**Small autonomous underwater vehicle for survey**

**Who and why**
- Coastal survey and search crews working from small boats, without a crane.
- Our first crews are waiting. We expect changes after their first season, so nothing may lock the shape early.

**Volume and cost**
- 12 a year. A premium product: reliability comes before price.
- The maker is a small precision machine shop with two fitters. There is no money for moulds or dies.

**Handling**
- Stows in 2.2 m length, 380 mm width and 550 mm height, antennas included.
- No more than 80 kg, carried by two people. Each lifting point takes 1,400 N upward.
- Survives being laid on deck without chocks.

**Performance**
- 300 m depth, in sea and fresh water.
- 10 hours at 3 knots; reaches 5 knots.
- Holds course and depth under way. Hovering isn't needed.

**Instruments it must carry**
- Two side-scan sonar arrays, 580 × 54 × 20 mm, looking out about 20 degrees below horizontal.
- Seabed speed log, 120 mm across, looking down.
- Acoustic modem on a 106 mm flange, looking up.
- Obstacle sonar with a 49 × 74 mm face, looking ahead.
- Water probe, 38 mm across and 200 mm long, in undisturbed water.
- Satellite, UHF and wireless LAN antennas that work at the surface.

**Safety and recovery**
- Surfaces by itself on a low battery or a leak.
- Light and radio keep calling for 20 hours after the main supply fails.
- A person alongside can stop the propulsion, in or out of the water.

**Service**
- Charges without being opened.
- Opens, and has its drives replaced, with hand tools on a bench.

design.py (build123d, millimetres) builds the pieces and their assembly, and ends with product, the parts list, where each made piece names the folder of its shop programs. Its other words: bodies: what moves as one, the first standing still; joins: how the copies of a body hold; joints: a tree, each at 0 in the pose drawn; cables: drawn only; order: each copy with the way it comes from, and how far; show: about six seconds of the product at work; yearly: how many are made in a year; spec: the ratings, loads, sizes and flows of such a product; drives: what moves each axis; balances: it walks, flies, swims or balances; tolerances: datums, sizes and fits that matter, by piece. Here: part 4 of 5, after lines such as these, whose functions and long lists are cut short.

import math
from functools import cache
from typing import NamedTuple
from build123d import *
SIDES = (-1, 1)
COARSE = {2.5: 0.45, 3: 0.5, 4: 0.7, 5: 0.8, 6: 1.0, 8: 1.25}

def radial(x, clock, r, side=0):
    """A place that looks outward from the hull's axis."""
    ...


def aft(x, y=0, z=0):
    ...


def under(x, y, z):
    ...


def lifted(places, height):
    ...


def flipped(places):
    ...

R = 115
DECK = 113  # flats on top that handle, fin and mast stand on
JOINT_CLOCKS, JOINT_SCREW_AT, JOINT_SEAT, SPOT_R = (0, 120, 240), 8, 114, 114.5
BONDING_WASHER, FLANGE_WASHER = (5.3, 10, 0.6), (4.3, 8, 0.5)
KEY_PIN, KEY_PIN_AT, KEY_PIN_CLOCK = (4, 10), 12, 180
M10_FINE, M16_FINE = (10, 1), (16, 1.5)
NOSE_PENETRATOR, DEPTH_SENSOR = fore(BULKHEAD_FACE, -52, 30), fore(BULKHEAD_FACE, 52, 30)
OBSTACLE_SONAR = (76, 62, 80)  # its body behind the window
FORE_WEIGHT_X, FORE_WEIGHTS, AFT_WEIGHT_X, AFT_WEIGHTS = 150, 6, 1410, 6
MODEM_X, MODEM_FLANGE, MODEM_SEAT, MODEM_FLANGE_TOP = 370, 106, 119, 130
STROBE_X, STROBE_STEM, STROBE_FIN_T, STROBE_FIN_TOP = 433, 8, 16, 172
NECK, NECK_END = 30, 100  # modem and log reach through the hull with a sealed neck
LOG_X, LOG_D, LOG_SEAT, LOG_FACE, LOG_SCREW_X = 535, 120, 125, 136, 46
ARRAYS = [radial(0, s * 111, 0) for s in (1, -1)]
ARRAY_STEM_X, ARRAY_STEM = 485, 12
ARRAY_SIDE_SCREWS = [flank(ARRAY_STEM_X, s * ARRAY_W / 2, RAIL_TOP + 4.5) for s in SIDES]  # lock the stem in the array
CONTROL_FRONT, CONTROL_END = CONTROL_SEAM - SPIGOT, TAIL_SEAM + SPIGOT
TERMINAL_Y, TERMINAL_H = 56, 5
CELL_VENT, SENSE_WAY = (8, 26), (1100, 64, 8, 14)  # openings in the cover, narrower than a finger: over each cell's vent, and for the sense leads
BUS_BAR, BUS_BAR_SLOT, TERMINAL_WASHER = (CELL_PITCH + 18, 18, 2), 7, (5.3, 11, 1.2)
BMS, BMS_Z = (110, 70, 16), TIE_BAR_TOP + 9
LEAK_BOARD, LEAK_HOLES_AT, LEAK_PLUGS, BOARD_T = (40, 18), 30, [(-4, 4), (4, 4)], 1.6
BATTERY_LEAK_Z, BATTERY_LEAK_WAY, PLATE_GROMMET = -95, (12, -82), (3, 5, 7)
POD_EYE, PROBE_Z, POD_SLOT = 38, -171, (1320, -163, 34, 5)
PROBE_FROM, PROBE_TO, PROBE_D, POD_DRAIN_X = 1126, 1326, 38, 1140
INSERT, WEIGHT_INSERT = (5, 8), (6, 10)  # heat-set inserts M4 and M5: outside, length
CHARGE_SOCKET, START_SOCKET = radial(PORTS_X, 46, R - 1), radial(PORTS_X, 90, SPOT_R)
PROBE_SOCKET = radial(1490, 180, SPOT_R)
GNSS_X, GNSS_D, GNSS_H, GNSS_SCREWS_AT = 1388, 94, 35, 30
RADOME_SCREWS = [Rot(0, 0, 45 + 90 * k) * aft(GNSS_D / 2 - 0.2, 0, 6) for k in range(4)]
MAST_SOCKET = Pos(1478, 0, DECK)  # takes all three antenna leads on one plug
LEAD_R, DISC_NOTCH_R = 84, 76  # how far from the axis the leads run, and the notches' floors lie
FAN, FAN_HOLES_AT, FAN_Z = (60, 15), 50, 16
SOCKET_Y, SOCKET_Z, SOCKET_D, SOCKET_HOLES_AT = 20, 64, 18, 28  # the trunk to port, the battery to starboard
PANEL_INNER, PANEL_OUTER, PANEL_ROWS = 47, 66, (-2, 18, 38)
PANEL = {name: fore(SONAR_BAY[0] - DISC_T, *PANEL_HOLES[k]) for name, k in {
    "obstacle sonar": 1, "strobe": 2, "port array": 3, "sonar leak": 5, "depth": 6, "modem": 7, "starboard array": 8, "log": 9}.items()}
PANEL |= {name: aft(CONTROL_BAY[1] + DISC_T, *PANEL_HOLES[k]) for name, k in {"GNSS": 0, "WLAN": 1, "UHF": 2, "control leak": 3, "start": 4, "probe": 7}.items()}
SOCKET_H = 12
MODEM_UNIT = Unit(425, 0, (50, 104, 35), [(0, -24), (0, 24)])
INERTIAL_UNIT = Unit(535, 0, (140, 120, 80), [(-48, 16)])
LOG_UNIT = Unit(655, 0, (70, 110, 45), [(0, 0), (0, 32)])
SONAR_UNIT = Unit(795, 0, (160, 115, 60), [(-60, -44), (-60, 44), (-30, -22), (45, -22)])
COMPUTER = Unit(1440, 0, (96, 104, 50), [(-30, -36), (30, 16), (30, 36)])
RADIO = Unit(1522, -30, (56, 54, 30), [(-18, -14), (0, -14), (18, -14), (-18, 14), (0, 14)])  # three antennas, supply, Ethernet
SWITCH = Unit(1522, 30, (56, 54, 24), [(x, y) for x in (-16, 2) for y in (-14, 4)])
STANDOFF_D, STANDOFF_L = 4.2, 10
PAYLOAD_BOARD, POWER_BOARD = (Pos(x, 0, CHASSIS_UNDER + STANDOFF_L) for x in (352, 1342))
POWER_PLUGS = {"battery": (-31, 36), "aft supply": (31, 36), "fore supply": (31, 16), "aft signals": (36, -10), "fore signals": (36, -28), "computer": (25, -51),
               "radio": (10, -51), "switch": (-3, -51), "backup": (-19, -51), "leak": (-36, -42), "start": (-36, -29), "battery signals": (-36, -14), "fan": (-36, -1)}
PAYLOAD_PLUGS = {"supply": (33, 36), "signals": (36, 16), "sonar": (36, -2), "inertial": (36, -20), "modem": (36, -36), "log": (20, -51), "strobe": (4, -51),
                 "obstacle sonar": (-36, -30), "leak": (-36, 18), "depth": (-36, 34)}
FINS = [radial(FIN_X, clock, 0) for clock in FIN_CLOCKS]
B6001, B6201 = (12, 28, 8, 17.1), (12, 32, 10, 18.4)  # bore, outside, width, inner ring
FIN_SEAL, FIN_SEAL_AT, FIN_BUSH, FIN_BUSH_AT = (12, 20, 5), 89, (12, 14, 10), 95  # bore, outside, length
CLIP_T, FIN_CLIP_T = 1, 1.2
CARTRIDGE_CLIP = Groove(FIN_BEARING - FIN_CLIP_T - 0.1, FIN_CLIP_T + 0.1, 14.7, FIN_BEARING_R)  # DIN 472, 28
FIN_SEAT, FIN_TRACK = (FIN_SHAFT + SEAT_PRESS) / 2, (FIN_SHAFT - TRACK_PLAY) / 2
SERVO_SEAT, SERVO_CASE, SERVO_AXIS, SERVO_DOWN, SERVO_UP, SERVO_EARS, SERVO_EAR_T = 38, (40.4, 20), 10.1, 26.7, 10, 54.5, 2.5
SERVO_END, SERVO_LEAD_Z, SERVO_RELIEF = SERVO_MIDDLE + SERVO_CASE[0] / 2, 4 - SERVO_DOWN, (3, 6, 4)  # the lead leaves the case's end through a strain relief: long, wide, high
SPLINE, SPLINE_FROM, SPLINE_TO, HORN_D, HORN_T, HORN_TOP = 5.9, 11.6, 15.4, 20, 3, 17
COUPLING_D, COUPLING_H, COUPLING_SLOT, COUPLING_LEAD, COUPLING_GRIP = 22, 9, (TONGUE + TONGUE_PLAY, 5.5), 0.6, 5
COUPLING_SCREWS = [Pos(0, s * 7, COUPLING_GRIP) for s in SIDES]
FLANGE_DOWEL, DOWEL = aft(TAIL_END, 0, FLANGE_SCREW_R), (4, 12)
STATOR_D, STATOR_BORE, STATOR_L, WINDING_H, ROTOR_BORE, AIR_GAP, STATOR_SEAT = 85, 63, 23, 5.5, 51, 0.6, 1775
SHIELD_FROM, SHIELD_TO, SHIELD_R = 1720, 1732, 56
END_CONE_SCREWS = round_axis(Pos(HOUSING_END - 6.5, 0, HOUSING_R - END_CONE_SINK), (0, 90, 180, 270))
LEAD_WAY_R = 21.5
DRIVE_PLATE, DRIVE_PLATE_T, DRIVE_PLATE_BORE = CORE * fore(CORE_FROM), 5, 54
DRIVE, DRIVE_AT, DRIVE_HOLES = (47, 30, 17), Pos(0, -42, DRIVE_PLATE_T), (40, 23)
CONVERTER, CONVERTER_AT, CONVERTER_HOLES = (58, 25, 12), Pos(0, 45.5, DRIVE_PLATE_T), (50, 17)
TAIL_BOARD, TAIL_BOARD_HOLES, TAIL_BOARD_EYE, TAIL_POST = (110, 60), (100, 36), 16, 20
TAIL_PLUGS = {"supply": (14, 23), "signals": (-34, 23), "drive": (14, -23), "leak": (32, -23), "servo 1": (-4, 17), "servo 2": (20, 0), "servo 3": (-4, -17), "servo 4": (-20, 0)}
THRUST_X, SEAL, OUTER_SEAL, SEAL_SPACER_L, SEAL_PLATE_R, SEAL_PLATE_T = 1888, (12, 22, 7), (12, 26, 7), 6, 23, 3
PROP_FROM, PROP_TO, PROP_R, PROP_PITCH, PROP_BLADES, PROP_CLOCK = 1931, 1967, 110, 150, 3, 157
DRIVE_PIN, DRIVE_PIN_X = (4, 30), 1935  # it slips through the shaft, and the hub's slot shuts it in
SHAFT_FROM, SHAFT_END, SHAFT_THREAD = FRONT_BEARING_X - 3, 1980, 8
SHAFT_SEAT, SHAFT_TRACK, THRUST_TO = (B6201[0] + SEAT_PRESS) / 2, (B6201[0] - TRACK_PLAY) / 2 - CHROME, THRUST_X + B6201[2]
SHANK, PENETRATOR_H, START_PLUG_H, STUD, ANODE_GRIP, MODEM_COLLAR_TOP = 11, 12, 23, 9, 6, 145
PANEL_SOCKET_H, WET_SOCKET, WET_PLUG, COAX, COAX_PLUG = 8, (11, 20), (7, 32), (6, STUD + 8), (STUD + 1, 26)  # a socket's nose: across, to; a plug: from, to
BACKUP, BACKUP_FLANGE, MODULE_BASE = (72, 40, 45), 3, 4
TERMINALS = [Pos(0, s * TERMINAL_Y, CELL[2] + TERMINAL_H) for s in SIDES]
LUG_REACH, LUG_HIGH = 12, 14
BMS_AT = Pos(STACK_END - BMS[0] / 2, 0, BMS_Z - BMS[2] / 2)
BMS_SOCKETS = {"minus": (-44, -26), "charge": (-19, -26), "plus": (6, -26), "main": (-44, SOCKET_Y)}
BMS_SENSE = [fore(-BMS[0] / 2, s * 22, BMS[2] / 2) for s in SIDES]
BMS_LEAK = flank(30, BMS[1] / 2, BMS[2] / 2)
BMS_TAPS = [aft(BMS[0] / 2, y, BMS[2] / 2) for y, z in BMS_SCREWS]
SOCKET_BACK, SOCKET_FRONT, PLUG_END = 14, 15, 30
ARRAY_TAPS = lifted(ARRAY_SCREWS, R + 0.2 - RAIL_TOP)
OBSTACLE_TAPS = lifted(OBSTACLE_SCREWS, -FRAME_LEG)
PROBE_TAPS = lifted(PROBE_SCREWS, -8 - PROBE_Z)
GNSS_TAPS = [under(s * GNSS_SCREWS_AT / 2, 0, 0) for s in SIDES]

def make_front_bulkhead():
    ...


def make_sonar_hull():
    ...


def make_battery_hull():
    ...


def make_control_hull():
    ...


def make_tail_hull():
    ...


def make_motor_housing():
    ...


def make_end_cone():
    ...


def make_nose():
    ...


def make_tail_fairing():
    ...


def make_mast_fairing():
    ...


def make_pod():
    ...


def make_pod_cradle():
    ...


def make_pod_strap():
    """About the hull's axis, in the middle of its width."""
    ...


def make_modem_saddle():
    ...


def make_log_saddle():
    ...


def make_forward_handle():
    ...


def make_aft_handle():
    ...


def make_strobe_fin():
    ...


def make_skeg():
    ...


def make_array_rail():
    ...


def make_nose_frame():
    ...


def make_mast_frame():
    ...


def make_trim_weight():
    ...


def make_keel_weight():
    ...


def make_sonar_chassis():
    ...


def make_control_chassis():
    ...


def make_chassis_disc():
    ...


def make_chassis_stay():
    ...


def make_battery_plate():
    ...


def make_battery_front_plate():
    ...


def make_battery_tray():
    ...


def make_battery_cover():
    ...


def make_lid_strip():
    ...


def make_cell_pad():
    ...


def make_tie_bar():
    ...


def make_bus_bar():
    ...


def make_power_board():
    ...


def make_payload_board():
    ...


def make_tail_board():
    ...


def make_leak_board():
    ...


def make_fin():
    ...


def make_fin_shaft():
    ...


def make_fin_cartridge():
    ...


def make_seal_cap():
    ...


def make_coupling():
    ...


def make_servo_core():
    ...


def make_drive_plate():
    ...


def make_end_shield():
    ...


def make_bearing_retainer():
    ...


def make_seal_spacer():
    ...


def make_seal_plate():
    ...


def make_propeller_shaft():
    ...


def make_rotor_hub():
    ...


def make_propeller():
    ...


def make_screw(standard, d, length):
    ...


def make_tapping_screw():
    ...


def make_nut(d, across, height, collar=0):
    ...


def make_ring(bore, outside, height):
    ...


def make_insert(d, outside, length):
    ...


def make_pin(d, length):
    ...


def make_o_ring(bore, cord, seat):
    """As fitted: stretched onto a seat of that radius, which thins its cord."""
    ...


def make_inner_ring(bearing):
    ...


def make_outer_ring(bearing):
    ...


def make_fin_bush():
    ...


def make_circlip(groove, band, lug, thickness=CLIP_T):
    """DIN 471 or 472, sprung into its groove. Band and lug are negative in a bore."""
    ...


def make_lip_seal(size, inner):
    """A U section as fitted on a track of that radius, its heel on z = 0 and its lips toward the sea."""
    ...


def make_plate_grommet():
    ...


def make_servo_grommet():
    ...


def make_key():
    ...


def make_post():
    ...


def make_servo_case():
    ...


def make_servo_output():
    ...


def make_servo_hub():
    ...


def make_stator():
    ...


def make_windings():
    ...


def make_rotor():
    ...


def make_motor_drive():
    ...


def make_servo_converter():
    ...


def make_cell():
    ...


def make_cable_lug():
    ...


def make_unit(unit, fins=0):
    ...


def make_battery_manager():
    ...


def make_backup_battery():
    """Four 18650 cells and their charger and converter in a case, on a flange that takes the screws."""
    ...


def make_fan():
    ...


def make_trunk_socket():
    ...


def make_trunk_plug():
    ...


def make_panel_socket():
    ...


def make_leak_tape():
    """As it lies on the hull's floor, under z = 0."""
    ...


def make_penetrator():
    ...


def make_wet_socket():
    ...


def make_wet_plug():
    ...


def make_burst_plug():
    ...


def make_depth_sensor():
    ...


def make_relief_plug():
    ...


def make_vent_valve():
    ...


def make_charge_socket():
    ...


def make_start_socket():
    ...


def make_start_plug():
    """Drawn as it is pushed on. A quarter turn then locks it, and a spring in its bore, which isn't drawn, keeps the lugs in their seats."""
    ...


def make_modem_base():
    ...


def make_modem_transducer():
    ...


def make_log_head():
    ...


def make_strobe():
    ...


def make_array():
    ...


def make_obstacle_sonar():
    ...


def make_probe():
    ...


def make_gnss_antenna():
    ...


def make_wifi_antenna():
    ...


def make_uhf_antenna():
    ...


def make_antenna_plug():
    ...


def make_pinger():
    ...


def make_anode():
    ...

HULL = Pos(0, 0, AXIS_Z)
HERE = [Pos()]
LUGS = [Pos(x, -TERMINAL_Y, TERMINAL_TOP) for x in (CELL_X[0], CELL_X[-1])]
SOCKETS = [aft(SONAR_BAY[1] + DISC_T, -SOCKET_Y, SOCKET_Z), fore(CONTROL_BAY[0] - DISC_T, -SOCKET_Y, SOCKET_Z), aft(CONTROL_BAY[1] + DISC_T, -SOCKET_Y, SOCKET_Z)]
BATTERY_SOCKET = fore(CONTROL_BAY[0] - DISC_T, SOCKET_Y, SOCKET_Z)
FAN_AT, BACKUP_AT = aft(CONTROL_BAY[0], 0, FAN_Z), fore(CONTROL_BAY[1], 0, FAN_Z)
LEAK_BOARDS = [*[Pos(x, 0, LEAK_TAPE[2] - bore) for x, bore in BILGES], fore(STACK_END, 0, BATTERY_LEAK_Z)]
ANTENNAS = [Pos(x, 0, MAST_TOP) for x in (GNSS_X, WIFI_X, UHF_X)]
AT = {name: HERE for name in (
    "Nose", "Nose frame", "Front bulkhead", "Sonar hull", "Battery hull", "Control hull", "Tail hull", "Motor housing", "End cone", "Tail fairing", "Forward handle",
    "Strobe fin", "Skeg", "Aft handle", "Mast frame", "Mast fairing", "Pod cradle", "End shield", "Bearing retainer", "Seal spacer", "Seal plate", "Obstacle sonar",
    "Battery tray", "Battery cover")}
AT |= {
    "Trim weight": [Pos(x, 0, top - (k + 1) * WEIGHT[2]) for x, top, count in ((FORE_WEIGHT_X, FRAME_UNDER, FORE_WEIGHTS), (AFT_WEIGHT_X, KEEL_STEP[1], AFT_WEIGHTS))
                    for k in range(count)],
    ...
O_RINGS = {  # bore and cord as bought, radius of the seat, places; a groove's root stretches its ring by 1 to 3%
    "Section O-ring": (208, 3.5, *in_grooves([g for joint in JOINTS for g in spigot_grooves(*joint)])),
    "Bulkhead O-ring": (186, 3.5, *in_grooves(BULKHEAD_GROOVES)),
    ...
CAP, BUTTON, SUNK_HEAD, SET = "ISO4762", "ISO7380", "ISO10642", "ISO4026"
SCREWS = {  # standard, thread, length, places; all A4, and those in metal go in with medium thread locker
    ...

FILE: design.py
    "End cone screw": (CAP, 4, 16, lifted(END_CONE_SCREWS, FLANGE_WASHER[2])),
}
AT |= {name: row[-1] for name, row in (O_RINGS | SCREWS).items()}


def copies(name, piece=None):
    """The copies of a piece, in their places. Screws and O-rings are made from their tables."""
    piece = piece or (make_screw(*SCREWS[name][:3]) if name in SCREWS else make_o_ring(*O_RINGS[name][:3]))
    return [HULL * place * piece for place in AT[name]]


# ---------------------------------------------------------------- cables
# Leads are laced to the chassis slots or taped to the hull's wall, and end in keyed plugs; laces, tape and small plugs aren't drawn

def xyz(vector):
    return [round(v, 4) for v in vector]


def cable(d, colour, *corners):
    """Straight runs through the corners, each bent at a radius of 3.3 diameters."""
    points = [Vector(corner) + HULL.position for corner in corners]
    runs = [(b - a).normalized() for a, b in zip(points, points[1:])]
    through = [(points[0], runs[0])]
    for corner, before, after in zip(points[1:], runs, runs[1:]):
        half, radius = math.radians(before.get_angle(after)) / 2, 3.3 * d
        crown = corner + (after - before).normalized() * radius * (1 / math.cos(half) - 1)
        through += [(corner - before * radius * math.tan(half), before), (crown, (before + after).normalized()), (corner + after * radius * math.tan(half), after)]
    through.append((points[-1], runs[-1]))
    return {"d": d, "finish": f"{colour} rubber", "through": [["hull", xyz(at), xyz(heading)] for at, heading in through]}


def on(place, x=0, y=0, z=0):
    return (place * Pos(x, y, z)).position


def down(z, *way):
    """A level run at that height, and down into its last point."""
    return [*[(x, y, z) for x, y, *_ in way], way[-1]]


def over(z, start, *way):
    return [start, *down(z, start, *way)]


POWER = {name: on(POWER_BOARD, *at, BOARD_T) for name, at in POWER_PLUGS.items()}
PAYLOAD = {name: on(PAYLOAD_BOARD, *at, BOARD_T) for name, at in PAYLOAD_PLUGS.items()}
MANAGER = {name: on(BMS_AT, *at, BMS[2] + SOCKET_H) for name, at in BMS_SOCKETS.items()}
LEAK = [[on(board, *plug, BOARD_T) for plug in LEAK_PLUGS] for board in LEAK_BOARDS]
TAIL = {name: (*at, DRIVE_PLATE_T + TAIL_POST + BOARD_T) for name, at in TAIL_PLUGS.items()}  # over the drive plate


def pigtail(socket, across, up, length):
    """From the back of a trunk or battery socket."""
    return [on(socket, across, up, -SOCKET_BACK), on(socket, across, up, -SOCKET_BACK - length)]


def behind(name, length):
    """From the back of a panel socket."""
    return [on(PANEL[name], z=-SHANK), on(PANEL[name], z=-SHANK - length)]


def to_panel(d, colour, name, *way, across=()):
    """From the last corner along the hull's wall, out through a notch of the disc, across its face and back into the panel socket."""
    turn, (_, y, z) = on(PANEL[name], z=PANEL_SOCKET_H + 3.4 * d), way[-1]
    return cable(d, colour, *way, *[(turn.X, *at) for at in ((y, z), *across)], turn, on(PANEL[name], z=PANEL_SOCKET_H))


def inward(x, clock, r, side=0):
    """From the inner end of a stem or fitting to where the leads run."""
    return [on(radial(x, clock, r, side)), on(radial(x, clock, LEAD_R, side))]


def leak_chain(name, end, link, out):
    """The two leak boards of a hull hang on one line: two cores from the far board to the near one, and a two-core lead on to the panel."""
    level, pin = -LEAD_R - 6, Vector(0.625, 0, 0)
    cores = [cable(1, colour, *over(level + s, end + pin * s, link + pin * s)) for s, colour in zip(SIDES, ("white", "brown"))]
    return [*cores, to_panel(1.6, "white", name, out, (out.X, out.Y, level))]


def sense_lead(bar):
    """With a fusible link at the bus bar. It runs under the cover's hood."""
    x, y, z = on(bar, 0, math.copysign(BUS_BAR[1] / 2, bar.position.Y), BUS_BAR[2] / 2)
    lane, socket = y + math.copysign(4.2, y), on(BMS_AT * BMS_SENSE[y > 0], z=5)
    return cable(1.2, "white", (x, y, z), (x, lane, z), (SENSE_WAY[0], lane, z), (SENSE_WAY[0], lane, socket.Z), (SENSE_WAY[0], socket.Y, socket.Z), socket)


def antenna_leads(k, name, way, offset, socket):
    """Slack in the mast, so that it lifts off its frame to be unplugged; then from the mast socket by a panel socket to the radio."""
    inside, (x, y, z) = inward(MAST_SOCKET.position.X + offset[0], 0, DECK - SHANK, offset[1]), RADIO.socket(socket)
    start, bend = behind(name, 12)
    return [cable(1.8, "black", *over(MAST_LEAD_Z, on(ANTENNAS[k], z=-COAX_PLUG[1]), *way, on(MAST_SOCKET, *offset, WET_PLUG[1]))),
            to_panel(1.8, "black", name, *inside, across=[(offset[1], 30 + 7 * k)]), cable(1.8, "black", start, bend, (x, y, bend.Z), (x, y, z))]


def bulkhead_lead(start, x, loop, name):
    """With a loop, so that it is plugged in while the bulkhead stands off."""
    socket, (_, y, z) = on(PANEL[name], z=PANEL_SOCKET_H), start[-1]
    return [*start, *[(x, *at) for at in ((y, z), *loop, (socket.Y, socket.Z))], socket]


def coil(start, z, to_angle):
    """From the last trunk plug round the bore of the tail hull: the slack with which the tail stands off to be plugged in."""
    return [start, (*start[:2], 30), *[(LEAD_R * math.cos(a), LEAD_R * math.sin(a), z) for a in map(math.radians, range(145, to_angle + 1, 20))]]


def in_tail(*points):
    return [on(DRIVE_PLATE, *point) for point in points]


def trunk_end(x, y):
    """Where a lead leaves the last trunk plug, over the drive plate."""
    return tuple((DRIVE_PLATE.inverse() * SOCKETS[2] * Pos(x, y, PLUG_END)).position)


def servo_wire(k, pin, colour):
    """One core of a servo's lead: out of its strain relief, forward between the servos, and through the eye of the tail board to its pin."""
    case_end, turn, low, middle, d, pitch = SERVO_END + SERVO_RELIEF[0], 18, SERVO_SEAT + SERVO_LEAD_Z, 4, 1.4, 3.96
    fin = DRIVE_PLATE.inverse() * FINS[k - 1]
    across = Plane(fin).y_dir
    side = pin * round(across.X + across.Y)
    way = [on(fin, x, side * d, r) for x, r in ((case_end, low), (turn, low), (turn, middle))]
    return cable(d, colour, *in_tail(*way, *down(43, way[-1], Vector(TAIL[f"servo {k}"]) + across * side * pitch)))


def motor_lead(colour, clock, side, lift):
    """From the windings, through the end shield and between two servos to the drive."""
    frame, face = Rot(clock, 0, 0), STATOR_SEAT - STATOR_L - WINDING_H
    inside = (DRIVE_PLATE.inverse() * frame * Pos(0, side, LEAD_WAY_R + lift)).position
    terminal = (inside.X * 0.8, DRIVE_AT.position.Y + DRIVE[1] / 2, DRIVE_PLATE_T + 9 - 2 * lift)
    bends = [(face, 37 + lift), ((face + SHIELD_TO) / 2, 37 + lift), ((face + SHIELD_TO) / 2, LEAD_WAY_R + lift)]
    return cable(2, colour, *[on(frame, x, side, r) for x, r in bends], *in_tail((inside.X, inside.Y, terminal[2]), terminal))


MAST_LEAD_Z, BATTERY_LEAD_Z, POD_LEAD = 154, 76, (8, -182.5)
CORD_LENGTH, CORD_WIDTH = 84, 42
CORD_LOOP = [(CORD_LENGTH / 2 * (1 - math.cos(t)), CORD_WIDTH / 2 * math.sin(t)) for t in map(math.radians, range(40, 321, 20))]
DRIVE_FEED, CONVERTER_FEED, TAIL_SIGNALS = trunk_end(-2.8, 1), trunk_end(1, -2.6), trunk_end(3.5, 1.5)
CHARGE_LEAD, BATTERY_LEAK = on(CHARGE_SOCKET, z=LEAD_R - R + 1), on(BMS_AT * BMS_LEAK, z=5)
DRIVE_Y, CONVERTER_Y = DRIVE_AT.position.Y, CONVERTER_AT.position.Y
CABLES = [
    # battery
    cable(5, "black", *over(BATTERY_LEAD_Z, on(LUGS[0], 0, LUG_REACH, LUG_HIGH), (1110, LUG_REACH - TERMINAL_Y), MANAGER["minus"])),
    cable(5, "red", *over(BATTERY_LEAD_Z, on(LUGS[1], 0, LUG_REACH, LUG_HIGH), MANAGER["plus"])),
    *[sense_lead(bar) for bar in AT["Bus bar"]],
    cable(7, "red", *over(84, MANAGER["main"], (1190, SOCKET_Y))[:-1], on(BATTERY_SOCKET, z=PLUG_END + 14), on(BATTERY_SOCKET, z=PLUG_END)),  # supply, gauge and leak line
    cable(5, "grey", on(CHARGE_SOCKET, z=-SHANK), CHARGE_LEAD, (1220, CHARGE_LEAD.Y, CHARGE_LEAD.Z), *down(BATTERY_LEAD_Z, (1195, CHARGE_LEAD.Y + 8), MANAGER["charge"])),
    cable(1.6, "white", LEAK[-1][0], LEAK[-1][0] - Vector(9, 0, 0), (LEAK[-1][0].X - 9, *BATTERY_LEAK_WAY), *[(CONTROL_FRONT + 7, *at) for at in (BATTERY_LEAK_WAY, (56, -60), (56, 56))],
          (BATTERY_LEAK.X, 56, 56), (BATTERY_LEAK.X, 56, BATTERY_LEAK.Z), BATTERY_LEAK),
    # the trunk, with a loop over the cells that lets the sonar section stand off to be plugged in
    cable(8, "black", on(SOCKETS[0], z=PLUG_END), (1066, -SOCKET_Y, SOCKET_Z), (1066, 56, 58), (1004, 56, 50), (1004, 0, 50), (1085, 0, 50), (1125, 0, SOCKET_Z), (1205, 0, SOCKET_Z),
          on(SOCKETS[1], z=PLUG_END + 12), on(SOCKETS[1], z=PLUG_END)),
    # control section: on the chassis
    cable(7, "red", *pigtail(BATTERY_SOCKET, -1.5, 0, 25), POWER["battery"] + Vector(0, 0, 30), POWER["battery"]),
    cable(3, "violet", *pigtail(BATTERY_SOCKET, 4, 0, 12), (1300, 0, 20), POWER["battery signals"] + Vector(0, 0, 20), POWER["battery signals"]),
    cable(5, "red", *pigtail(SOCKETS[1], -2.5, -1, 40), *down(SOCKET_Z - 1, POWER["fore supply"])),
    cable(3, "violet", *pigtail(SOCKETS[1], 2.5, -2, 20), *down(SOCKET_Z - 2, POWER["fore signals"])),
    cable(4, "blue", *pigtail(SOCKETS[1], 0, 3.5, 30), *down(SOCKET_Z + 7, (1370, 20), (1500, 46), SWITCH.socket(3))),
    cable(7, "red", *pigtail(SOCKETS[2], 1.5, 0, 20), *down(SOCKET_Z - 4, (1500, 14), (1420, 14), POWER["aft supply"])),
    cable(3, "violet", *pigtail(SOCKETS[2], -4, 0, 90), *down(SOCKET_Z, POWER["aft signals"])),
    cable(4, "grey", *over(18, POWER["computer"], COMPUTER.socket(0))),
    cable(4, "grey", *over(26, POWER["radio"], RADIO.socket(3))),
    cable(3, "grey", *over(34, POWER["switch"], (1370, -42), (1420, 0), SWITCH.socket(1))),
    cable(2, "grey", on(FAN_AT, -FAN[0] / 2, 12, 8), on(FAN_AT, -FAN[0] / 2 - 14, 12, 8), *down(FAN_Z + 12, (1306, -36), POWER["fan"])),
    cable(4, "blue", *over(18, COMPUTER.socket(1), SWITCH.socket(0))),
    cable(4, "blue", *over(8, RADIO.socket(4), SWITCH.socket(2))),
    cable(4, "red", on(BACKUP_AT, 0, 14, BACKUP[2]), on(BACKUP_AT, 0, 14, BACKUP[2] + 16), *down(44, (1490, -30), (1360, -56), POWER["backup"])),
    cable(3, "yellow", *behind("start", 230), (1306, -46, 10), POWER["start"] + Vector(0, 0, 20), POWER["start"]),
    cable(1.6, "white", *behind("control leak", 240), *down(PANEL_ROWS[0], POWER["leak"])),
    cable(4, "black", *behind("probe", 40), *down(PANEL_ROWS[2], COMPUTER.socket(2))),
    # control section: on the hull
    to_panel(3, "yellow", "start", on(START_SOCKET, z=-SHANK), on(START_SOCKET, z=LEAD_R - SPOT_R)),
    to_panel(4, "black", "probe", *inward(PROBE_SOCKET.position.X, 180, SPOT_R - SHANK)),
    *leak_chain("control leak", LEAK[2][1], *LEAK[3]),
    *antenna_leads(0, "GNSS", [(GNSS_X - 18, -12), (1400, -22), (1462, -22)], (-1, -1.5), 2),
    *antenna_leads(1, "WLAN", [(1552, -7), (1552, 7), (1492, 10)], (1.5, 0.3), 1),
    *antenna_leads(2, "UHF", [(1510, 16), (1456, 18), (1456, 2)], (-1, 2), 0),
    cable(4, "black", (PROBE_TO, 0, PROBE_Z), (PROBE_TO + 7, 0, PROBE_Z), (PROBE_TO + 22, *POD_LEAD), (1450, *POD_LEAD), (PROBE_SOCKET.position.X, 0, POD_LEAD[1]),
          on(PROBE_SOCKET, z=WET_PLUG[1])),
    # sonar section: on the chassis
    cable(5, "red", *pigtail(SOCKETS[0], 2.5, -1, 14), *down(SOCKET_Z - 1, (800, 36), PAYLOAD["supply"])),
    cable(3, "violet", *pigtail(SOCKETS[0], 0, 3.5, 50), *down(SOCKET_Z + 3.5, (760, 16), PAYLOAD["signals"])),
    cable(4, "blue", on(SOCKETS[0], -2, -1, -SOCKET_BACK), *down(SOCKET_Z - 1, SONAR_UNIT.socket(3))),
    cable(4, "grey", *over(4, PAYLOAD["modem"], MODEM_UNIT.socket(0))),
    cable(4, "grey", *over(48, PAYLOAD["inertial"], INERTIAL_UNIT.socket(0))),
    cable(4, "grey", *over(40, PAYLOAD["log"], (610, -51), LOG_UNIT.socket(0))),
    cable(4, "red", *over(58, PAYLOAD["sonar"], (470, -22), SONAR_UNIT.socket(2))),
    cable(4, "black", *behind("modem", 90), *down(PANEL_ROWS[2], MODEM_UNIT.socket(1))),
    cable(3, "black", *behind("strobe", 20), *down(PANEL_ROWS[2], PAYLOAD["strobe"])),
    cable(4, "black", *behind("log", 310), *down(PANEL_ROWS[1], LOG_UNIT.socket(1))),
    *[cable(4, "black", *behind(f"{side} array", 350), *down(30, (700, s * PANEL_OUTER), SONAR_UNIT.socket(k))) for k, (s, side) in enumerate(zip(SIDES, ("port", "starboard")))],
    *[cable(d, colour, *behind(name, length), PAYLOAD[plug] + Vector(0, 0, 14), PAYLOAD[plug])
      for d, colour, name, length, plug in ((4, "black", "obstacle sonar", 18, "obstacle sonar"), (3, "black", "depth", 20, "depth"), (1.6, "white", "sonar leak", 7, "leak"))],
    # sonar section: on the hull and the bulkhead
    to_panel(4, "black", "modem", *inward(MODEM_X, 0, NECK_END, 5)),
    to_panel(3, "black", "strobe", *inward(STROBE_X, 0, NECK_END)),
    to_panel(4, "black", "log", *inward(LOG_X, 180, NECK_END, -9)),
    *[to_panel(4, "black", f"{side} array", on(frame, ARRAY_STEM_X, 0, NECK_END), on(frame, ARRAY_STEM_X, 0, LEAD_R)) for side, frame in zip(("port", "starboard"), ARRAYS)],
    *leak_chain("sonar leak", LEAK[1][0], *LEAK[0][::-1]),

    cable(5, "black", *bulkhead_lead([(OBSTACLE_SONAR[0] + SOCKET_H, 0, 0), (110, 0, 0), on(NOSE_PENETRATOR, z=70)], 268, [(-14, 62), (20, 20), (-4, -34), (-47, -24)], "obstacle sonar")),
    cable(3, "black", *bulkhead_lead([on(DEPTH_SENSOR, z=-SHANK)], 260, [(14, 62), (-20, 20), (4, -34), (47, -24)], "depth")),
    # tail
    cable(4, "red", *in_tail(*coil(DRIVE_FEED, 14, 205), (-52, DRIVE_Y, 14), (-DRIVE[0] / 2, DRIVE_Y, 14))),
    cable(4, "red", *in_tail(*coil(CONVERTER_FEED, 28, 385), (52, CONVERTER_Y, 12), (CONVERTER[0] / 2, CONVERTER_Y, 12))),
    cable(2.5, "violet", *in_tail(*coil(TAIL_SIGNALS, 35, 205), *down(40, (-40, -12), TAIL["signals"]))),
    cable(4, "red", *in_tail(*over(50, (14, 52, DRIVE_PLATE_T + CONVERTER[2]), TAIL["supply"]))),
    cable(2.5, "grey", *in_tail(*over(48, TAIL["drive"], (8, DRIVE_Y - 6, DRIVE_PLATE_T + DRIVE[2])))),
    cable(1.6, "white", *in_tail(TAIL["leak"], (*TAIL["leak"][:2], 44)), (CONTROL_END, LEAK[4][0].Y, -74), *down(-74, LEAK[4][0])),
    *[servo_wire(k, pin, colour) for k in range(1, 5) for pin, colour in ((-1, "red"), (0, "brown"), (1, "orange"))],
    motor_lead("red", 180, -2, -1), motor_lead("yellow", 180, 2, -1), motor_lead("blue", 180, 0, 1), motor_lead("grey", 270, 0, 0),
    # lanyard of the start plug
    cable(1.5, "black", *[on(START_SOCKET, x, y, START_PLUG_H - 3) for x, y in ((0, 0), (0, 8), *CORD_LOOP, (0, -8), (0, -0.5))]),
]


if __name__ == "__main__":
    assembly = Compound(children=[
        *copies("Sonar hull", make_sonar_hull()),  # Sonar hull
        *copies("Battery hull", make_battery_hull()),  # Battery hull
        *copies("Control hull", make_control_hull()),  # Control hull
        *copies("Tail hull", make_tail_hull()),  # Tail hull
        *copies("End cone", make_end_cone()),  # End cone
        *copies("Seal plate", make_seal_plate()),  # Seal plate
        *copies("Forward handle", make_forward_handle()),  # Forward handle
        *copies("Aft handle", make_aft_handle()),  # Aft handle
        *copies("Strobe fin", make_strobe_fin()),  # Strobe fin
        *copies("Array rail", make_array_rail()),  # Array rail
        *copies("Front bulkhead", make_front_bulkhead()),  # Front bulkhead
        *copies("Nose frame", make_nose_frame()),  # Nose frame
        *copies("Motor housing", make_motor_housing()),  # Motor housing
        *copies("Fin cartridge", make_fin_cartridge()),  # Fin cartridge
        *copies("End shield", make_end_shield()),  # End shield
        *copies("Bearing retainer", make_bearing_retainer()),  # Bearing retainer
        *copies("Rotor hub", make_rotor_hub()),  # Rotor hub
        *copies("Servo core", make_servo_core()),  # Servo core
        *copies("Coupling", make_coupling()),  # Coupling
        *copies("Tie bar", make_tie_bar()),  # Tie bar
        *copies("Battery plate", make_battery_plate()),  # Battery plate
        *copies("Battery front plate", make_battery_front_plate()),  # Battery front plate
        *copies("Chassis disc", make_chassis_disc()),  # Chassis disc
        *copies("Chassis stay", make_chassis_stay()),  # Chassis stay
        *copies("Drive plate", make_drive_plate()),  # Drive plate
        *copies("Sonar chassis", make_sonar_chassis()),  # Sonar chassis
        *copies("Control chassis", make_control_chassis()),  # Control chassis
        *copies("Battery tray", make_battery_tray()),  # Battery tray
        *copies("Battery cover", make_battery_cover()),  # Battery cover
        *copies("Propeller shaft", make_propeller_shaft()),  # Propeller shaft
        *copies("Fin shaft", make_fin_shaft()),  # Fin shaft
        *copies("Seal cap", make_seal_cap()),  # Seal cap
        *copies("Trim weight", make_trim_weight()),  # Trim weight
        *copies("Keel weight", make_keel_weight()),  # Keel weight
        *copies("Pod strap", make_pod_strap()),  # Pod strap
        *copies("Cell pad", make_cell_pad()),  # Cell pad
        *copies("Lid strip", make_lid_strip()),  # Lid strip
        *copies("Bus bar", make_bus_bar()),  # Bus bar
        *copies("Nose", make_nose()),  # Nose
        *copies("Tail fairing", make_tail_fairing()),  # Tail fairing
        *copies("Mast fairing", make_mast_fairing()),  # Mast fairing
        *copies("Pod", make_pod()),  # Pod
        *copies("Modem saddle", make_modem_saddle()),  # Modem saddle
        *copies("Log saddle", make_log_saddle()),  # Log saddle
        *copies("Fin", make_fin()),  # Fin
        *copies("Propeller", make_propeller()),  # Propeller
        *copies("Pod cradle", make_pod_cradle()),  # Pod cradle
        *copies("Skeg", make_skeg()),  # Skeg
        *copies("Mast frame", make_mast_frame()),  # Mast frame
        *copies("Seal spacer", make_seal_spacer()),  # Seal spacer
        *copies("Power board", make_power_board()),  # Power board
        *copies("Payload board", make_payload_board()),  # Payload board
        *copies("Tail board", make_tail_board()),  # Tail board
        *copies("Leak board", make_leak_board()),  # Leak board
        *copies("Obstacle sonar", make_obstacle_sonar()),  # Obstacle sonar
        *copies("Side scan array", make_array()),  # Side scan array
        *copies("Modem base", make_modem_base()),  # Modem base
        *copies("Modem transducer", make_modem_transducer()),  # Modem transducer
        *copies("Log head", make_log_head()),  # Log head
        *copies("Strobe", make_strobe()),  # Strobe
        *copies("Water probe", make_probe()),  # Water probe
        *copies("GNSS antenna", make_gnss_antenna()),  # GNSS antenna
        *copies("WLAN antenna", make_wifi_antenna()),  # WLAN antenna
        *copies("UHF antenna", make_uhf_antenna()),  # UHF antenna
        *copies("Antenna plug", make_antenna_plug()),  # Antenna plug
        *copies("Pinger", make_pinger()),  # Pinger
        *copies("Anode", make_anode()),  # Anode
        *copies("Penetrator", make_penetrator()),  # Penetrator
        *copies("Mast socket", make_wet_socket()),  # Mast socket
        *copies("Mast plug", make_wet_plug()),  # Mast plug
        *copies("Probe socket", make_wet_socket()),  # Probe socket
        *copies("Probe plug", make_wet_plug()),  # Probe plug
        *copies("Depth sensor", make_depth_sensor()),  # Depth sensor
        *copies("Relief plug", make_relief_plug()),  # Relief plug
        *copies("Burst plug", make_burst_plug()),  # Burst plug
        *copies("Vent valve", make_vent_valve()),  # Vent valve
        *copies("Charge socket", make_charge_socket()),  # Charge socket
        *copies("Start socket", make_start_socket()),  # Start socket
        *copies("Start plug", make_start_plug()),  # Start plug
        *copies("Cell", make_cell()),  # Cell
        *copies("Cable lug", make_cable_lug()),  # Cable lug
        *copies("Terminal washer", make_ring(*TERMINAL_WASHER)),  # Terminal washer
        *copies("Battery manager", make_battery_manager()),  # Battery manager
        *copies("Modem electronics", make_unit(MODEM_UNIT)),  # Modem electronics
        *copies("Inertial unit", make_unit(INERTIAL_UNIT)),  # Inertial unit
        *copies("Log electronics", make_unit(LOG_UNIT)),  # Log electronics
        *copies("Sonar processor", make_unit(SONAR_UNIT, fins=14)),  # Sonar processor
        *copies("Computer", make_unit(COMPUTER, fins=7)),  # Computer
        *copies("Radio unit", make_unit(RADIO)),  # Radio unit
        *copies("Ethernet switch", make_unit(SWITCH)),  # Ethernet switch
        *copies("Backup battery", make_backup_battery()),  # Backup battery
        *copies("Fan", make_fan()),  # Fan
        *copies("Trunk socket", make_trunk_socket()),  # Trunk socket
        *copies("Trunk plug", make_trunk_plug()),  # Trunk plug
        *copies("Battery socket", make_trunk_socket()),  # Battery socket
        *copies("Battery plug", make_trunk_plug()),  # Battery plug
        *copies("Panel socket", make_panel_socket()),  # Panel socket
        *copies("Leak board tape", make_leak_tape()),  # Leak board tape
        *copies("Motor drive", make_motor_drive()),  # Motor drive
        *copies("Servo converter", make_servo_converter()),  # Servo converter
        *copies("Servo case", make_servo_case()),  # Servo case
        *copies("Servo output", make_servo_output()),  # Servo output
        *copies("Servo hub", make_servo_hub()),  # Servo hub
        *copies("Motor stator", make_stator()),  # Motor stator
        *copies("Motor windings", make_windings()),  # Motor windings
        *copies("Motor rotor", make_rotor()),  # Motor rotor
        *copies("Shaft seal", make_lip_seal(SEAL, SHAFT_TRACK)),  # Shaft seal
        *copies("Outer shaft seal", make_lip_seal(OUTER_SEAL, SHAFT_TRACK)),  # Outer shaft seal
        *copies("Fin seal", make_lip_seal(FIN_SEAL, FIN_TRACK)),  # Fin seal
        *copies("Fin bush", make_fin_bush()),  # Fin bush
        *copies("Cartridge circlip", make_circlip(2 * CARTRIDGE_CLIP.root, -2.9, -4.8, FIN_CLIP_T)),  # Cartridge circlip
        *copies("Bearing circlip", make_circlip(11.5, 1.6, 3.3)),  # Bearing circlip
        *copies("Hub circlip", make_circlip(13.4, 1.8, 3.5)),  # Hub circlip
        *copies("Plate grommet", make_plate_grommet()),  # Plate grommet
        *copies("Servo grommet", make_servo_grommet()),  # Servo grommet
        *copies("Rotor key", make_key()),  # Rotor key
        *copies("Board post", make_post()),  # Board post
        *copies("Fin bearing inner ring", make_inner_ring(B6001)),  # Fin bearing inner ring
        *copies("Fin bearing outer ring", make_outer_ring(B6001)),  # Fin bearing outer ring
        *copies("Front bearing inner ring", make_inner_ring(B6001)),  # Front bearing inner ring
        *copies("Front bearing outer ring", make_outer_ring(B6001)),  # Front bearing outer ring
        *copies("Thrust bearing inner ring", make_inner_ring(B6201)),  # Thrust bearing inner ring
        *copies("Thrust bearing outer ring", make_outer_ring(B6201)),  # Thrust bearing outer ring
        *copies("Standoff", make_ring(3, STANDOFF_D, STANDOFF_L)),  # Standoff
        *copies("Insert", make_insert(4, *INSERT)),  # Insert
        *copies("Weight insert", make_insert(5, *WEIGHT_INSERT)),  # Weight insert
        *copies("Dowel", make_pin(*DOWEL)),  # Dowel
        *copies("Key pin", make_pin(*KEY_PIN)),  # Key pin
        *copies("Bonding washer", make_ring(*BONDING_WASHER)),  # Bonding washer
        *copies("Bulkhead bonding washer", make_ring(*FLANGE_WASHER)),  # Bulkhead bonding washer
        *copies("Flange bonding washer", make_ring(*FLANGE_WASHER)),  # Flange bonding washer
        *copies("End cone bonding washer", make_ring(*FLANGE_WASHER)),  # End cone bonding washer
        *copies("Drive pin", make_pin(*DRIVE_PIN)),  # Drive pin
        *copies("Propeller washer", make_ring(8.4, 16, 1.6)),  # Propeller washer
        *copies("Propeller nut", make_nut(8, 13, 6.8, collar=2.4)),  # Propeller nut
        *copies("Antenna nut", make_nut(8, 13, 4)),  # Antenna nut
        *copies("Handle tip screw", make_tapping_screw()),  # Handle tip screw
        *copies("Section O-ring"),  # Section O-ring
        *copies("Bulkhead O-ring"),  # Bulkhead O-ring
        *copies("Housing O-ring"),  # Housing O-ring
        *copies("End cone O-ring"),  # End cone O-ring
        *copies("Cartridge O-ring"),  # Cartridge O-ring
        *copies("Neck O-ring"),  # Neck O-ring
        *copies("Array O-ring"),  # Array O-ring
        *copies("Strobe O-ring"),  # Strobe O-ring
        *copies("Small port O-ring"),  # Small port O-ring
        *copies("Large port O-ring"),  # Large port O-ring
        *copies("Joint screw"),  # Joint screw
        *copies("Bulkhead screw"),  # Bulkhead screw
        *copies("Frame screw"),  # Frame screw
        *copies("Obstacle sonar screw"),  # Obstacle sonar screw
        *copies("Trim weight screw"),  # Trim weight screw
        *copies("Pod weight screw"),  # Pod weight screw
        *copies("Anode screw"),  # Anode screw
        *copies("Fairing screw"),  # Fairing screw
        *copies("Fairing post screw"),  # Fairing post screw
        *copies("Fairing rim screw"),  # Fairing rim screw
        *copies("Handle nose screw"),  # Handle nose screw
        *copies("Handle screw"),  # Handle screw
        *copies("Strobe fin screw"),  # Strobe fin screw
        *copies("Strobe set screw"),  # Strobe set screw
        *copies("Skeg screw"),  # Skeg screw
        *copies("Modem screw"),  # Modem screw
        *copies("Log screw"),  # Log screw
        *copies("Rail screw"),  # Rail screw
        *copies("Array screw"),  # Array screw
        *copies("Array toe screw"),  # Array toe screw
        *copies("Array side screw"),  # Array side screw
        *copies("Tie screw"),  # Tie screw
        *copies("Battery manager screw"),  # Battery manager screw
        *copies("Battery screw"),  # Battery screw
        *copies("Terminal screw"),  # Terminal screw
        *copies("Stay screw"),  # Stay screw
        *copies("Stay end screw"),  # Stay end screw
        *copies("Chassis screw"),  # Chassis screw
        *copies("Unit screw"),  # Unit screw
        *copies("Keel weight screw"),  # Keel weight screw
        *copies("Board screw"),  # Board screw
        *copies("Leak board screw"),  # Leak board screw
        *copies("Fan screw"),  # Fan screw
        *copies("Backup battery screw"),  # Backup battery screw
        *copies("Socket screw"),  # Socket screw
        *copies("Mast foot screw"),  # Mast foot screw
        *copies("Mast screw"),  # Mast screw
        *copies("GNSS screw"),  # GNSS screw
        *copies("Radome screw"),  # Radome screw
        *copies("Pod screw"),  # Pod screw
        *copies("Strap screw"),  # Strap screw
        *copies("Probe screw"),  # Probe screw
        *copies("Flange screw"),  # Flange screw
        *copies("Shield screw"),  # Shield screw
        *copies("Core screw"),  # Core screw
        *copies("Servo screw"),  # Servo screw
        *copies("Coupling screw"),  # Coupling screw
        *copies("Cartridge screw"),  # Cartridge screw
        *copies("Fin screw"),  # Fin screw
        *copies("Module screw"),  # Module screw
        *copies("Retainer screw"),  # Retainer screw
        *copies("Seal plate screw"),  # Seal plate screw
        *copies("End cone screw"),  # End cone screw
    ])


# ---------------------------------------------------------------- the product

ALUMINIUM, SHEET, STAINLESS, NYLON, ACETAL = "aluminium 6061-T6", "aluminium 5052-H32", "stainless steel 316", "PA12", "acetal (POM)"
YELLOW, BLACK, ANODISED, PLASTIC = "#d4e619 paint", "black paint", "dark grey anodised", "black plastic"
MADE = {
    (ALUMINIUM, YELLOW): ["Sonar hull", "Battery hull", "Control hull", "Tail hull", "Seal cap"],
    (ALUMINIUM, "black anodised"): ["End cone", "Seal plate", "Forward handle", "Aft handle", "Strobe fin", "Array rail"],
    (ALUMINIUM, ANODISED): ["Front bulkhead", "Nose frame", "Motor housing", "Fin cartridge"],
    (ALUMINIUM, "aluminium"): ["End shield", "Bearing retainer", "Rotor hub", "Servo core", "Coupling", "Tie bar", "Battery plate", "Battery front plate",
                               "Chassis disc", "Chassis stay", "Drive plate"],
    (SHEET, "aluminium"): ["Sonar chassis", "Control chassis"],
    (STAINLESS, "stainless steel"): ["Propeller shaft", "Fin shaft", "Trim weight", "Keel weight"],  # the shafts are of cold-drawn bar, which yields at 380 MPa or more
    (STAINLESS, BLACK): ["Pod strap"],  # half-hard strip
    ("foam", "black foam"): ["Cell pad", "Lid strip"],  # microcellular polyurethane, flame retardant
    ("copper", "tin"): ["Bus bar"],
    (NYLON, YELLOW): ["Nose", "Tail fairing", "Mast fairing", "Pod", "Modem saddle", "Log saddle"],
    (NYLON, PLASTIC): ["Fin", "Propeller", "Pod cradle"],
    (NYLON, "white plastic"): ["Battery tray", "Battery cover"],  # a flame-retardant powder
    (ACETAL, PLASTIC): ["Skeg", "Mast frame", "Seal spacer"],
    ("FR4", "green"): ["Power board", "Payload board", "Tail board", "Leak board"],
}


def point(place):
    return xyz((HULL * place).position)


def way(place):
    return xyz(Plane(place).z_dir)


def threads(places, d, depth, pitch=0, male=False):
    return [{"male": male, "d": d, "pitch": pitch or COARSE[d], "from": xyz(p.position), "to": xyz((p * Pos(0, 0, -depth)).position)} for p in places]


def bought(name, finish, material, grams, tapping=None):
    return {"bought": name, "finish": finish, "material": material, "grams": grams} | ({"threads": tapping} if tapping else {})


def port_fitting(name, finish, grams, thread, material=STAINLESS):
    return bought(name, finish, material, grams, threads(HERE, thread[0], SHANK, thread[1], True))


def boxed(name, finish, grams, unit):
    return bought(name, finish, "aluminium", grams, threads(flipped(unit.screws), 4, 8))


def standard(name, material=STAINLESS, finish="stainless steel"):
    return {"bought": name, "material": material, "finish": finish}


SERVO = "servo standard 65 g, digital, metal gears, 7.4 V 4 A, 3.2 N m, with 25T hub"
TORQUE_MOTOR = "frameless torque motor 85 x 23, bore 51, 48 V 10.5 A, 2.4 N m, Hall sensors"
MODEM_HEAD = "acoustic modem transducer 25 kHz on a flanged base, 300 m"
START_SWITCH = "magnetic start switch M10 x 1, two potted reed contacts 200 V 0.5 A, with magnet key on a sprung quarter-turn bayonet, 300 m"
HYBRID = "60 V 30 A, Ethernet and 4 signals"
COAX_THREAD = threads([Pos(0, 0, -COAX_PLUG[0])], COAX[0], COAX[1] - COAX_PLUG[0], 0.75, True)


def panel_socket(name):
    return bought(name, "nickel", "brass", 30, threads([Pos(0, 0, SOCKET_FRONT)], SOCKET_D, 10, 1, True))


def cable_plug(name):
    return bought(name, PLASTIC, "PA6-GF30", 20, threads([under(0, 0, 6.5)], SOCKET_D, SOCKET_FRONT - 6.5, 1))


def wet_connector(name, contacts):
    """A socket in the hull, and the moulded plug that screws onto it."""
    grip = WET_SOCKET[1] - WET_PLUG[0]
    return {f"{name} socket": bought(f"wet-mate bulkhead socket M10 x 1, {contacts}, 300 m", "stainless steel", STAINLESS, 24,
                                     threads(HERE, M10_FINE[0], SHANK, M10_FINE[1], True) + threads([Pos(0, 0, WET_SOCKET[1])], WET_SOCKET[0], grip, 1, True)),
            f"{name} plug": bought(f"wet-mate cable plug with locking sleeve, {contacts}, 300 m", PLASTIC, "polyurethane", 9, threads([under(0, 0, WET_PLUG[0])], WET_SOCKET[0], grip, 1))}


BOUGHT = {
    "Obstacle sonar": bought("obstacle avoidance sonar 12 V 5 W, 300 m", "black rubber", "polyurethane", 750, threads(OBSTACLE_TAPS, 4, 8)),
    "Side scan array": bought("side-scan sonar array 455 / 900 kHz, potted, 300 m", "black rubber", "polyurethane", 1500, threads(ARRAY_TAPS + ARRAY_SIDE_SCREWS, 4, 9)),
    "Modem base": bought(MODEM_HEAD, "polished titanium", "titanium", 620), "Modem transducer": bought(MODEM_HEAD, "black rubber", "polyurethane", 330),
    "Log head": bought("Doppler velocity log head, phased array 600 kHz, 300 m", "black rubber", "polyurethane", 620),
    "Strobe": bought("LED recovery strobe 12 V 1 W, 300 m", "white plastic", "polycarbonate", 20),
    "Water probe": bought("CTD and turbidity probe 12 V 1 W, 300 m", PLASTIC, "acetal", 520, threads(PROBE_TAPS, 5, 10)),
    "GNSS antenna": bought("GNSS and Iridium antenna, potted, coaxial socket, 300 m", PLASTIC, "polyurethane", 290,
                           threads(GNSS_TAPS, 4, 9) + threads(RADOME_SCREWS, 3, 7) + COAX_THREAD),
    "WLAN antenna": bought("rod antenna 2.4 GHz, potted, M8 stud with coaxial socket", "black rubber", "polyurethane", 14, threads(HERE, 8, STUD, male=True) + COAX_THREAD),
    "UHF antenna": bought("whip antenna UHF, potted, M8 stud with coaxial socket", "black rubber", "polyurethane", 26, threads(HERE, 8, STUD, male=True) + COAX_THREAD),
    "Antenna plug": bought("wet-mate coaxial plug 50 ohm, 300 m", "stainless steel", STAINLESS, 5, [thread | {"male": False} for thread in COAX_THREAD]),
    **wet_connector("Mast", "3 coaxial contacts"), **wet_connector("Probe", "4 contacts"),
    "Pinger": bought("locator pinger 37.5 kHz, self-contained, M6 stud", "aluminium", "aluminium", 190, threads(HERE, 6, 10, male=True)),
    "Anode": bought("zinc anode 26 x 10", "zinc", "zinc", 30),
    "Penetrator": port_fitting("potted cable penetrator M10 x 1, 300 m", "stainless steel", 17, M10_FINE),
    "Depth sensor": port_fitting("pressure sensor 0 to 40 bar, M10 x 1", "stainless steel", 20, M10_FINE),
    "Relief plug": port_fitting("pressure relief plug M10 x 1, opens outward at 1 bar", "stainless steel", 11, M10_FINE),
    "Burst plug": port_fitting("burst disc plug M16 x 1.5, bore 11, opens outward at 2 bar, holds 45 bar from outside", "stainless steel", 24, M16_FINE),
    "Vent valve": port_fitting("vacuum and vent valve M16 x 1.5, capped", ANODISED, 14, M16_FINE, "aluminium"),
    "Charge socket": port_fitting("bulkhead connector M16 x 1.5, 12 contacts, 60 V 8 A, capped", "stainless steel", 34, M16_FINE),
    "Start socket": port_fitting(START_SWITCH, "stainless steel", 18, M10_FINE),
    "Start plug": bought(START_SWITCH, PLASTIC, "acetal", 5),
    "Cell": bought("lithium-ion prismatic cell 3.65 V 50 Ah, 148 x 91 x 26.5", "blue plastic", "aluminium", 860, threads(TERMINALS, 5, 8)),
    "Cable lug": bought("angled crimp cable lug M5, 6 mm2", "tin", "copper", 7),
    "Terminal washer": bought("conical spring washer DIN 6796 M5", "stainless steel", "stainless spring steel", 0.7),  # drawn flat, as tightened
    "Battery manager": bought("battery protection and management unit 12S 50 V 40 A, with fuse, thermistors, fused sense leads and RS-485 charge gauge",
                              "aluminium", "aluminium", 190, threads(BMS_TAPS, 4, 10)),
    "Modem electronics": boxed("acoustic modem electronics 12 V 8 W", "grey paint", 220, MODEM_UNIT),
    "Inertial unit": boxed("fibre-optic inertial navigation unit 12 V 12 W", "blue paint", 1600, INERTIAL_UNIT),
    "Log electronics": boxed("Doppler velocity log electronics 12 V 3 W", "grey paint", 380, LOG_UNIT),
    "Sonar processor": boxed("sonar processor with 1 TB drive, 48 V 25 W", "black anodised", 1150, SONAR_UNIT),
    "Computer": boxed("embedded computer PC/104, 12 V 12 W", "black anodised", 520, COMPUTER),
    "Radio unit": boxed("UHF, WLAN, GNSS and Iridium radio unit 12 V 5 W", "grey paint", 130, RADIO),
    "Ethernet switch": boxed("Ethernet switch 12 V 2 W", "grey paint", 80, SWITCH),
    "Backup battery": bought("backup supply 12 V 1 A: lithium-ion pack 7.2 V 6.8 Ah with protection, thermistor, charger, step-up converter, changeover and enable input",
                             "blue plastic", "ABS", 250),
    "Fan": bought("axial fan 60 x 60 x 15, 12 V 1.6 W, 28 m3/h", PLASTIC, "PBT-GF30", 41),
    "Trunk socket": panel_socket(f"hybrid panel socket, key A, {HYBRID}"), "Trunk plug": cable_plug(f"hybrid cable plug, key A, {HYBRID}"),
    "Battery socket": panel_socket(f"hybrid panel socket, key B, {HYBRID}"), "Battery plug": cable_plug(f"hybrid cable plug, key B, shrouded, {HYBRID}"),
    "Panel socket": bought("keyed push-pull panel socket M10 x 1, multipole or coaxial insert, with lead", "nickel", "brass", 9, threads(HERE, M10_FINE[0], SHANK, M10_FINE[1], True)),
    "Leak board tape": bought("double-sided acrylic foam tape 30 x 16 x 1.5", "grey foam", "foam", 0.5),
    "Bonding washer": bought("serrated lock washer DIN 6798 A M5, A4", "stainless steel", STAINLESS, 0.2),  # drawn flat, as tightened
    **{f"{joint} bonding washer": bought("serrated lock washer DIN 6798 A M4, A4", "stainless steel", STAINLESS, 0.1) for joint in ("Bulkhead", "Flange", "End cone")},
    "Motor drive": bought("brushless servo drive 60 V 20 A, Hall inputs", "black anodised", "aluminium", 45),
    "Servo converter": bought("DC-DC converter 36-75 V to 7.4 V 20 A", PLASTIC, "aluminium", 45),
    "Servo case": bought(SERVO, PLASTIC, "PA6-GF30", 63.8), "Servo output": bought(SERVO, "brass", "brass", 1.2),
    "Servo hub": bought(SERVO, "red anodised", "aluminium", 3, threads(lifted(COUPLING_SCREWS, HORN_TOP - COUPLING_GRIP), 3, HORN_T)),
    "Motor stator": bought(TORQUE_MOTOR, "steel", "laminated silicon steel", 290.6), "Motor windings": bought(TORQUE_MOTOR, "copper", "copper, potted", 173.5),
    "Motor rotor": bought(TORQUE_MOTOR, "nickel", "steel ring with neodymium magnets", 191.2),
    "Shaft seal": bought("rotary shaft seal 12 x 22 x 7, spring-loaded PTFE, 52 bar", PLASTIC, "PTFE, carbon filled", 3),
    "Outer shaft seal": bought("rotary shaft seal 12 x 26 x 7, spring-loaded PTFE, 52 bar", PLASTIC, "PTFE, carbon filled", 4.5),
    "Fin seal": bought("hydraulic rod seal 12 x 20 x 5, polyurethane u-cup, 400 bar", "blue", "polyurethane 93 shore a", 0.97),
    "Fin bush": bought("plain sleeve bush 12 x 14 x 10, self-lubricating plastic for use under water, 75 MPa at rest", "dark grey plastic", "PPS, fibre filled", 0.7),
    "Cartridge circlip": bought("bore circlip DIN 472 28 x 1.2, groove 29.4 x 1.3", "blackened spring steel", "spring steel", 1.8),
    "Bearing circlip": bought("shaft circlip DIN 471 12 x 1, groove 11.5 x 1.1", "blackened spring steel", "spring steel", 0.5),
    "Hub circlip": bought("shaft circlip DIN 471 14 x 1, groove 13.4 x 1.1", "blackened spring steel", "spring steel", 0.6),
    "Plate grommet": bought("cable grommet, bore 3, for a 5 mm hole in 6 mm plate", "black rubber", "rubber CR", 0.2),
    "Servo grommet": bought("servo mounting grommet with brass eyelet, M2.5", "black rubber", "rubber NBR", 0.25),
    "Rotor key": bought("parallel key DIN6885 A 5 x 5 x 20", "steel", "steel C45", 3.7),
    "Board post": bought("hexagon standoff M3 x 20, male-female", "brass", "brass", 4, threads(HERE, 3, DRIVE_PLATE_T, male=True) + threads([Pos(0, 0, TAIL_POST)], 3, 8)),
    **{f"{name} bearing {ring} ring": standard(f"BEARING {size}", "bearing steel 100Cr6", "steel")  # all three lie in the dry
       for name, size in (("Fin", 6001), ("Front", 6001), ("Thrust", 6201)) for ring in ("inner", "outer")},
    "Standoff": standard(f"STANDOFF M3x{STANDOFF_L}"), "Insert": standard("INSERT M4x8"), "Dowel": standard("ISO2338 4x12"), "Drive pin": standard("ISO2338 4x30"),
    "Weight insert": standard("INSERT M5x10"), "Key pin": standard("ISO2338 4x10"),
    "Propeller washer": standard("ISO7089 M8"), "Propeller nut": standard("ISO7040 M8"), "Antenna nut": standard("ISO4035 M8"), "Handle tip screw": standard("TAPPING 3.5x16"),
    **{name: standard(f"ORING {bore}x{cord}", "rubber NBR", "black rubber") for name, (bore, cord, *_) in O_RINGS.items()},
    **{name: standard(f"{kind} M{d}x{length}") for name, (kind, d, length, _) in SCREWS.items()},
}
PIECES = {name: {"folder": name.lower().replace(" ", "_"), "material": material, "finish": finish} for (material, finish), names in MADE.items() for name in names} | BOUGHT
PIECES["Pod strap"]["flexible"] = True
PIECES["Propeller shaft"]["threads"] = threads([aft(SHAFT_END)], SHAFT_THREAD, SHAFT_END - PROP_TO - 2.5, male=True)

FORWARD, ASTERN, ABOVE, BELOW = [-1, 0, 0], [1, 0, 0], [0, 0, 1], [0, 0, -1]


def names(name, numbers=None):
    return [f"{name}-{n}" for n in numbers or range(1, len(AT[name]) + 1)]


def nth(k, size):
    """The copy numbers of the k-th set of that size, from 1."""
    return range((k - 1) * size + 1, k * size + 1)


def first(copy):
    return {"put": [copy]}


def put(what, side, travel):
    return {"put": [what] if isinstance(what, str) else what, "from": side, "travel": travel}


def fit(name, numbers=None, travel=None, sign=1):
    """Steps that bring copies in along their own Z, one step for each direction."""
    steps = {}
    for copy in names(name, numbers):
        side = [sign * v + 0.0 for v in way(AT[name][int(copy.rpartition("-")[2]) - 1])]
        steps.setdefault(tuple(side), []).append(copy)
    return [put(group, list(side), travel or SCREWS[name][2] + 2) for side, group in steps.items()]


def stretch(name, numbers=None):
    """O-rings, grommets and circlips are sprung into their grooves."""
    return [{"put": [copy], "in_place": "opened"} for copy in names(name, numbers)]


def group(name, *steps):
    return {"group": name, "steps": [s for step in steps for s in (step if isinstance(step, list) else [step])]}


def port(name, number, ring, ring_number, *with_it):
    """A hull fitting goes in with its O-ring, and with what is bought on it."""
    label = f"{name} {number}".lower()
    side = way(AT[name][number - 1])
    return [group(label, {"put": [f"{name}-{number}", *with_it]}, fit(ring, [ring_number], 14, -1)), put("@" + label, side, 14)]


def bonded(joint):
    """Each screw of the joint goes in with its serrated washer on it."""
    screw, steps = f"{joint} screw", []
    for k, place in enumerate(AT[screw], 1):
        label, travel = f"{screw} {k}".lower(), SCREWS[screw][2] + 2
        steps += [group(label, first(f"{screw}-{k}"), fit(f"{joint} bonding washer", [k], travel, -1)), put("@" + label, way(place), travel)]
    return steps


def bearing(name, number, side, travel):
    return put([f"{name} bearing inner ring-{number}", f"{name} bearing outer ring-{number}"], side, travel)


def cartridge(k):
    out = way(FINS[k - 1])
    inward = [-v for v in out]
    return [group(f"fin shaft {k}", first(f"Fin shaft-{k}"), bearing("Fin", k, inward, 20)),
            group(f"cartridge {k}", first(f"Fin cartridge-{k}"), put(f"@fin shaft {k}", inward, 96), stretch("Cartridge circlip", [k]),
                  put(f"Fin seal-{k}", out, 73), stretch("Cartridge O-ring", nth(k, 2))),
            group(f"seal cap {k}", first(f"Seal cap-{k}"), put(f"Fin bush-{k}", inward, 12)),
            put(f"@cartridge {k}", out, 52), put(f"@seal cap {k}", out, 67), *fit("Cartridge screw", nth(k, 4))]


def servo(k):
    out = way(FINS[k - 1])
    return [group(f"servo {k}", {"put": [f"Servo case-{k}", f"Servo output-{k}", f"Servo hub-{k}"]}, stretch("Servo grommet", nth(k, 4))),
            put(f"@servo {k}", out, 30), *fit("Servo screw", nth(k, 4)), put(f"Coupling-{k}", out, 10), *fit("Coupling screw", nth(k, 2))]


def array(k):
    return [group(f"array {k}", first(f"Side scan array-{k}"), fit("Array rail", [k], 25, -1), fit("Array screw", nth(k, 4)), fit("Array toe screw", nth(k, 2)),
                  fit("Array side screw", nth(k, 2)), stretch("Array O-ring", nth(k, 2))),
            put(f"@array {k}", way(ARRAYS[k - 1]), 20), *fit("Rail screw", nth(k, 4))]


def leak_board(k, out):
    """On its tape, in at the nearer mouth (`out` along the hull) and down onto the floor."""
    return [group(f"leak board {k}", first(f"Leak board-{k}"), put(f"Leak board tape-{k}", BELOW, 5)), {"put": [f"@leak board {k}"], "path": [[0, 0, 30], [out, 0, 0]]}]


def stacked(copy):
    """Lowered into the tray, and pushed up to the one behind it."""
    return {"put": [copy], "path": [[-3, 0, 0], [0, 0, 110]]}


def loaded_chassis(name, k, units, unit_screw_numbers, board, panel):
    return [first(name), *fit("Standoff", nth(k, 4), 12, -1), *fit("Chassis disc", nth(k, 2), 10), *fit("Chassis screw", nth(k, 6))], [
            put([f"{unit}-1" for unit in units], ABOVE, 50), *fit("Unit screw", unit_screw_numbers), put(board, ABOVE, 40), *fit("Board screw", nth(k, 4)),
            *fit("Panel socket", panel, 14), put(names("Chassis stay", nth(k, 2)), ASTERN, 10), *fit("Stay screw", nth(k, 2))]


SONAR_FRAME, SONAR_LOAD = loaded_chassis("Sonar chassis-1", 1, ["Modem electronics", "Inertial unit", "Log electronics", "Sonar processor"], range(1, 17), "Payload board-1", range(1, 9))
CONTROL_FRAME, CONTROL_LOAD = loaded_chassis("Control chassis-1", 2, ["Computer"], range(17, 21), "Power board-1", range(9, 15))
FORE_STACK, AFT_STACK = names("Trim weight")[:FORE_WEIGHTS], names("Trim weight")[FORE_WEIGHTS:]
# Trunk plugs 1 and 3 and the mast plug go on as the sections and the mast come together, on the slack of their cables; here they go on before
# The start plug stays off until launch, so that no drive can run on the bench; here it comes in on its socket
ORDER = group(
    "vehicle",
    group("shaft", first("Propeller shaft-1"), bearing("Thrust", 1, ASTERN, 96), stretch("Bearing circlip", [2])),
    group("rotor", first("Rotor hub-1"), put("Motor rotor-1", FORWARD, 30)),
    group("end cone", first("End cone-1"), put("@shaft", FORWARD, 135), put("Bearing retainer-1", FORWARD, 175), fit("Retainer screw"), fit("Rotor key", travel=8),
          put("@rotor", FORWARD, 62), stretch("Hub circlip"), bearing("Front", 1, FORWARD, 14), stretch("Bearing circlip", [1]),
          put("Shaft seal-1", ASTERN, 76), put("Seal spacer-1", ASTERN, 69), put("Outer shaft seal-1", ASTERN, 63), put("Seal plate-1", ASTERN, 56),
          fit("Seal plate screw"), stretch("End cone O-ring")),
    group("servo core", first("Servo core-1"), *[servo(k) for k in range(1, 5)]),
    group("motor", first("Motor housing-1"), put(["Motor stator-1", "Motor windings-1"], FORWARD, 66), put("@end cone", ASTERN, 166), bonded("End cone"),
          put("End shield-1", FORWARD, 16), fit("Shield screw"), fit("Dowel", [2, 3], 8), put("@servo core", FORWARD, 10), put("Drive plate-1", FORWARD, 10), fit("Core screw"),
          put(["Motor drive-1", "Servo converter-1"], FORWARD, 10), fit("Module screw"), fit("Board post", travel=8),
          put("Tail board-1", FORWARD, 10), fit("Board screw", nth(3, 4)), stretch("Housing O-ring")),
    group("tail", first("Tail hull-1"), fit("Dowel", [1], 8), leak_board(5, -85), *[cartridge(k) for k in range(1, 5)], put("@motor", ASTERN, 130), bonded("Flange"),
          fit("Anode", [2], 12), fit("Anode screw", [2])),
    group("sonar chassis", SONAR_FRAME, put("Keel weight-1", BELOW, 40), fit("Keel weight screw"), SONAR_LOAD, fit("Trunk socket", [1], 16), fit("Socket screw", nth(1, 2))),
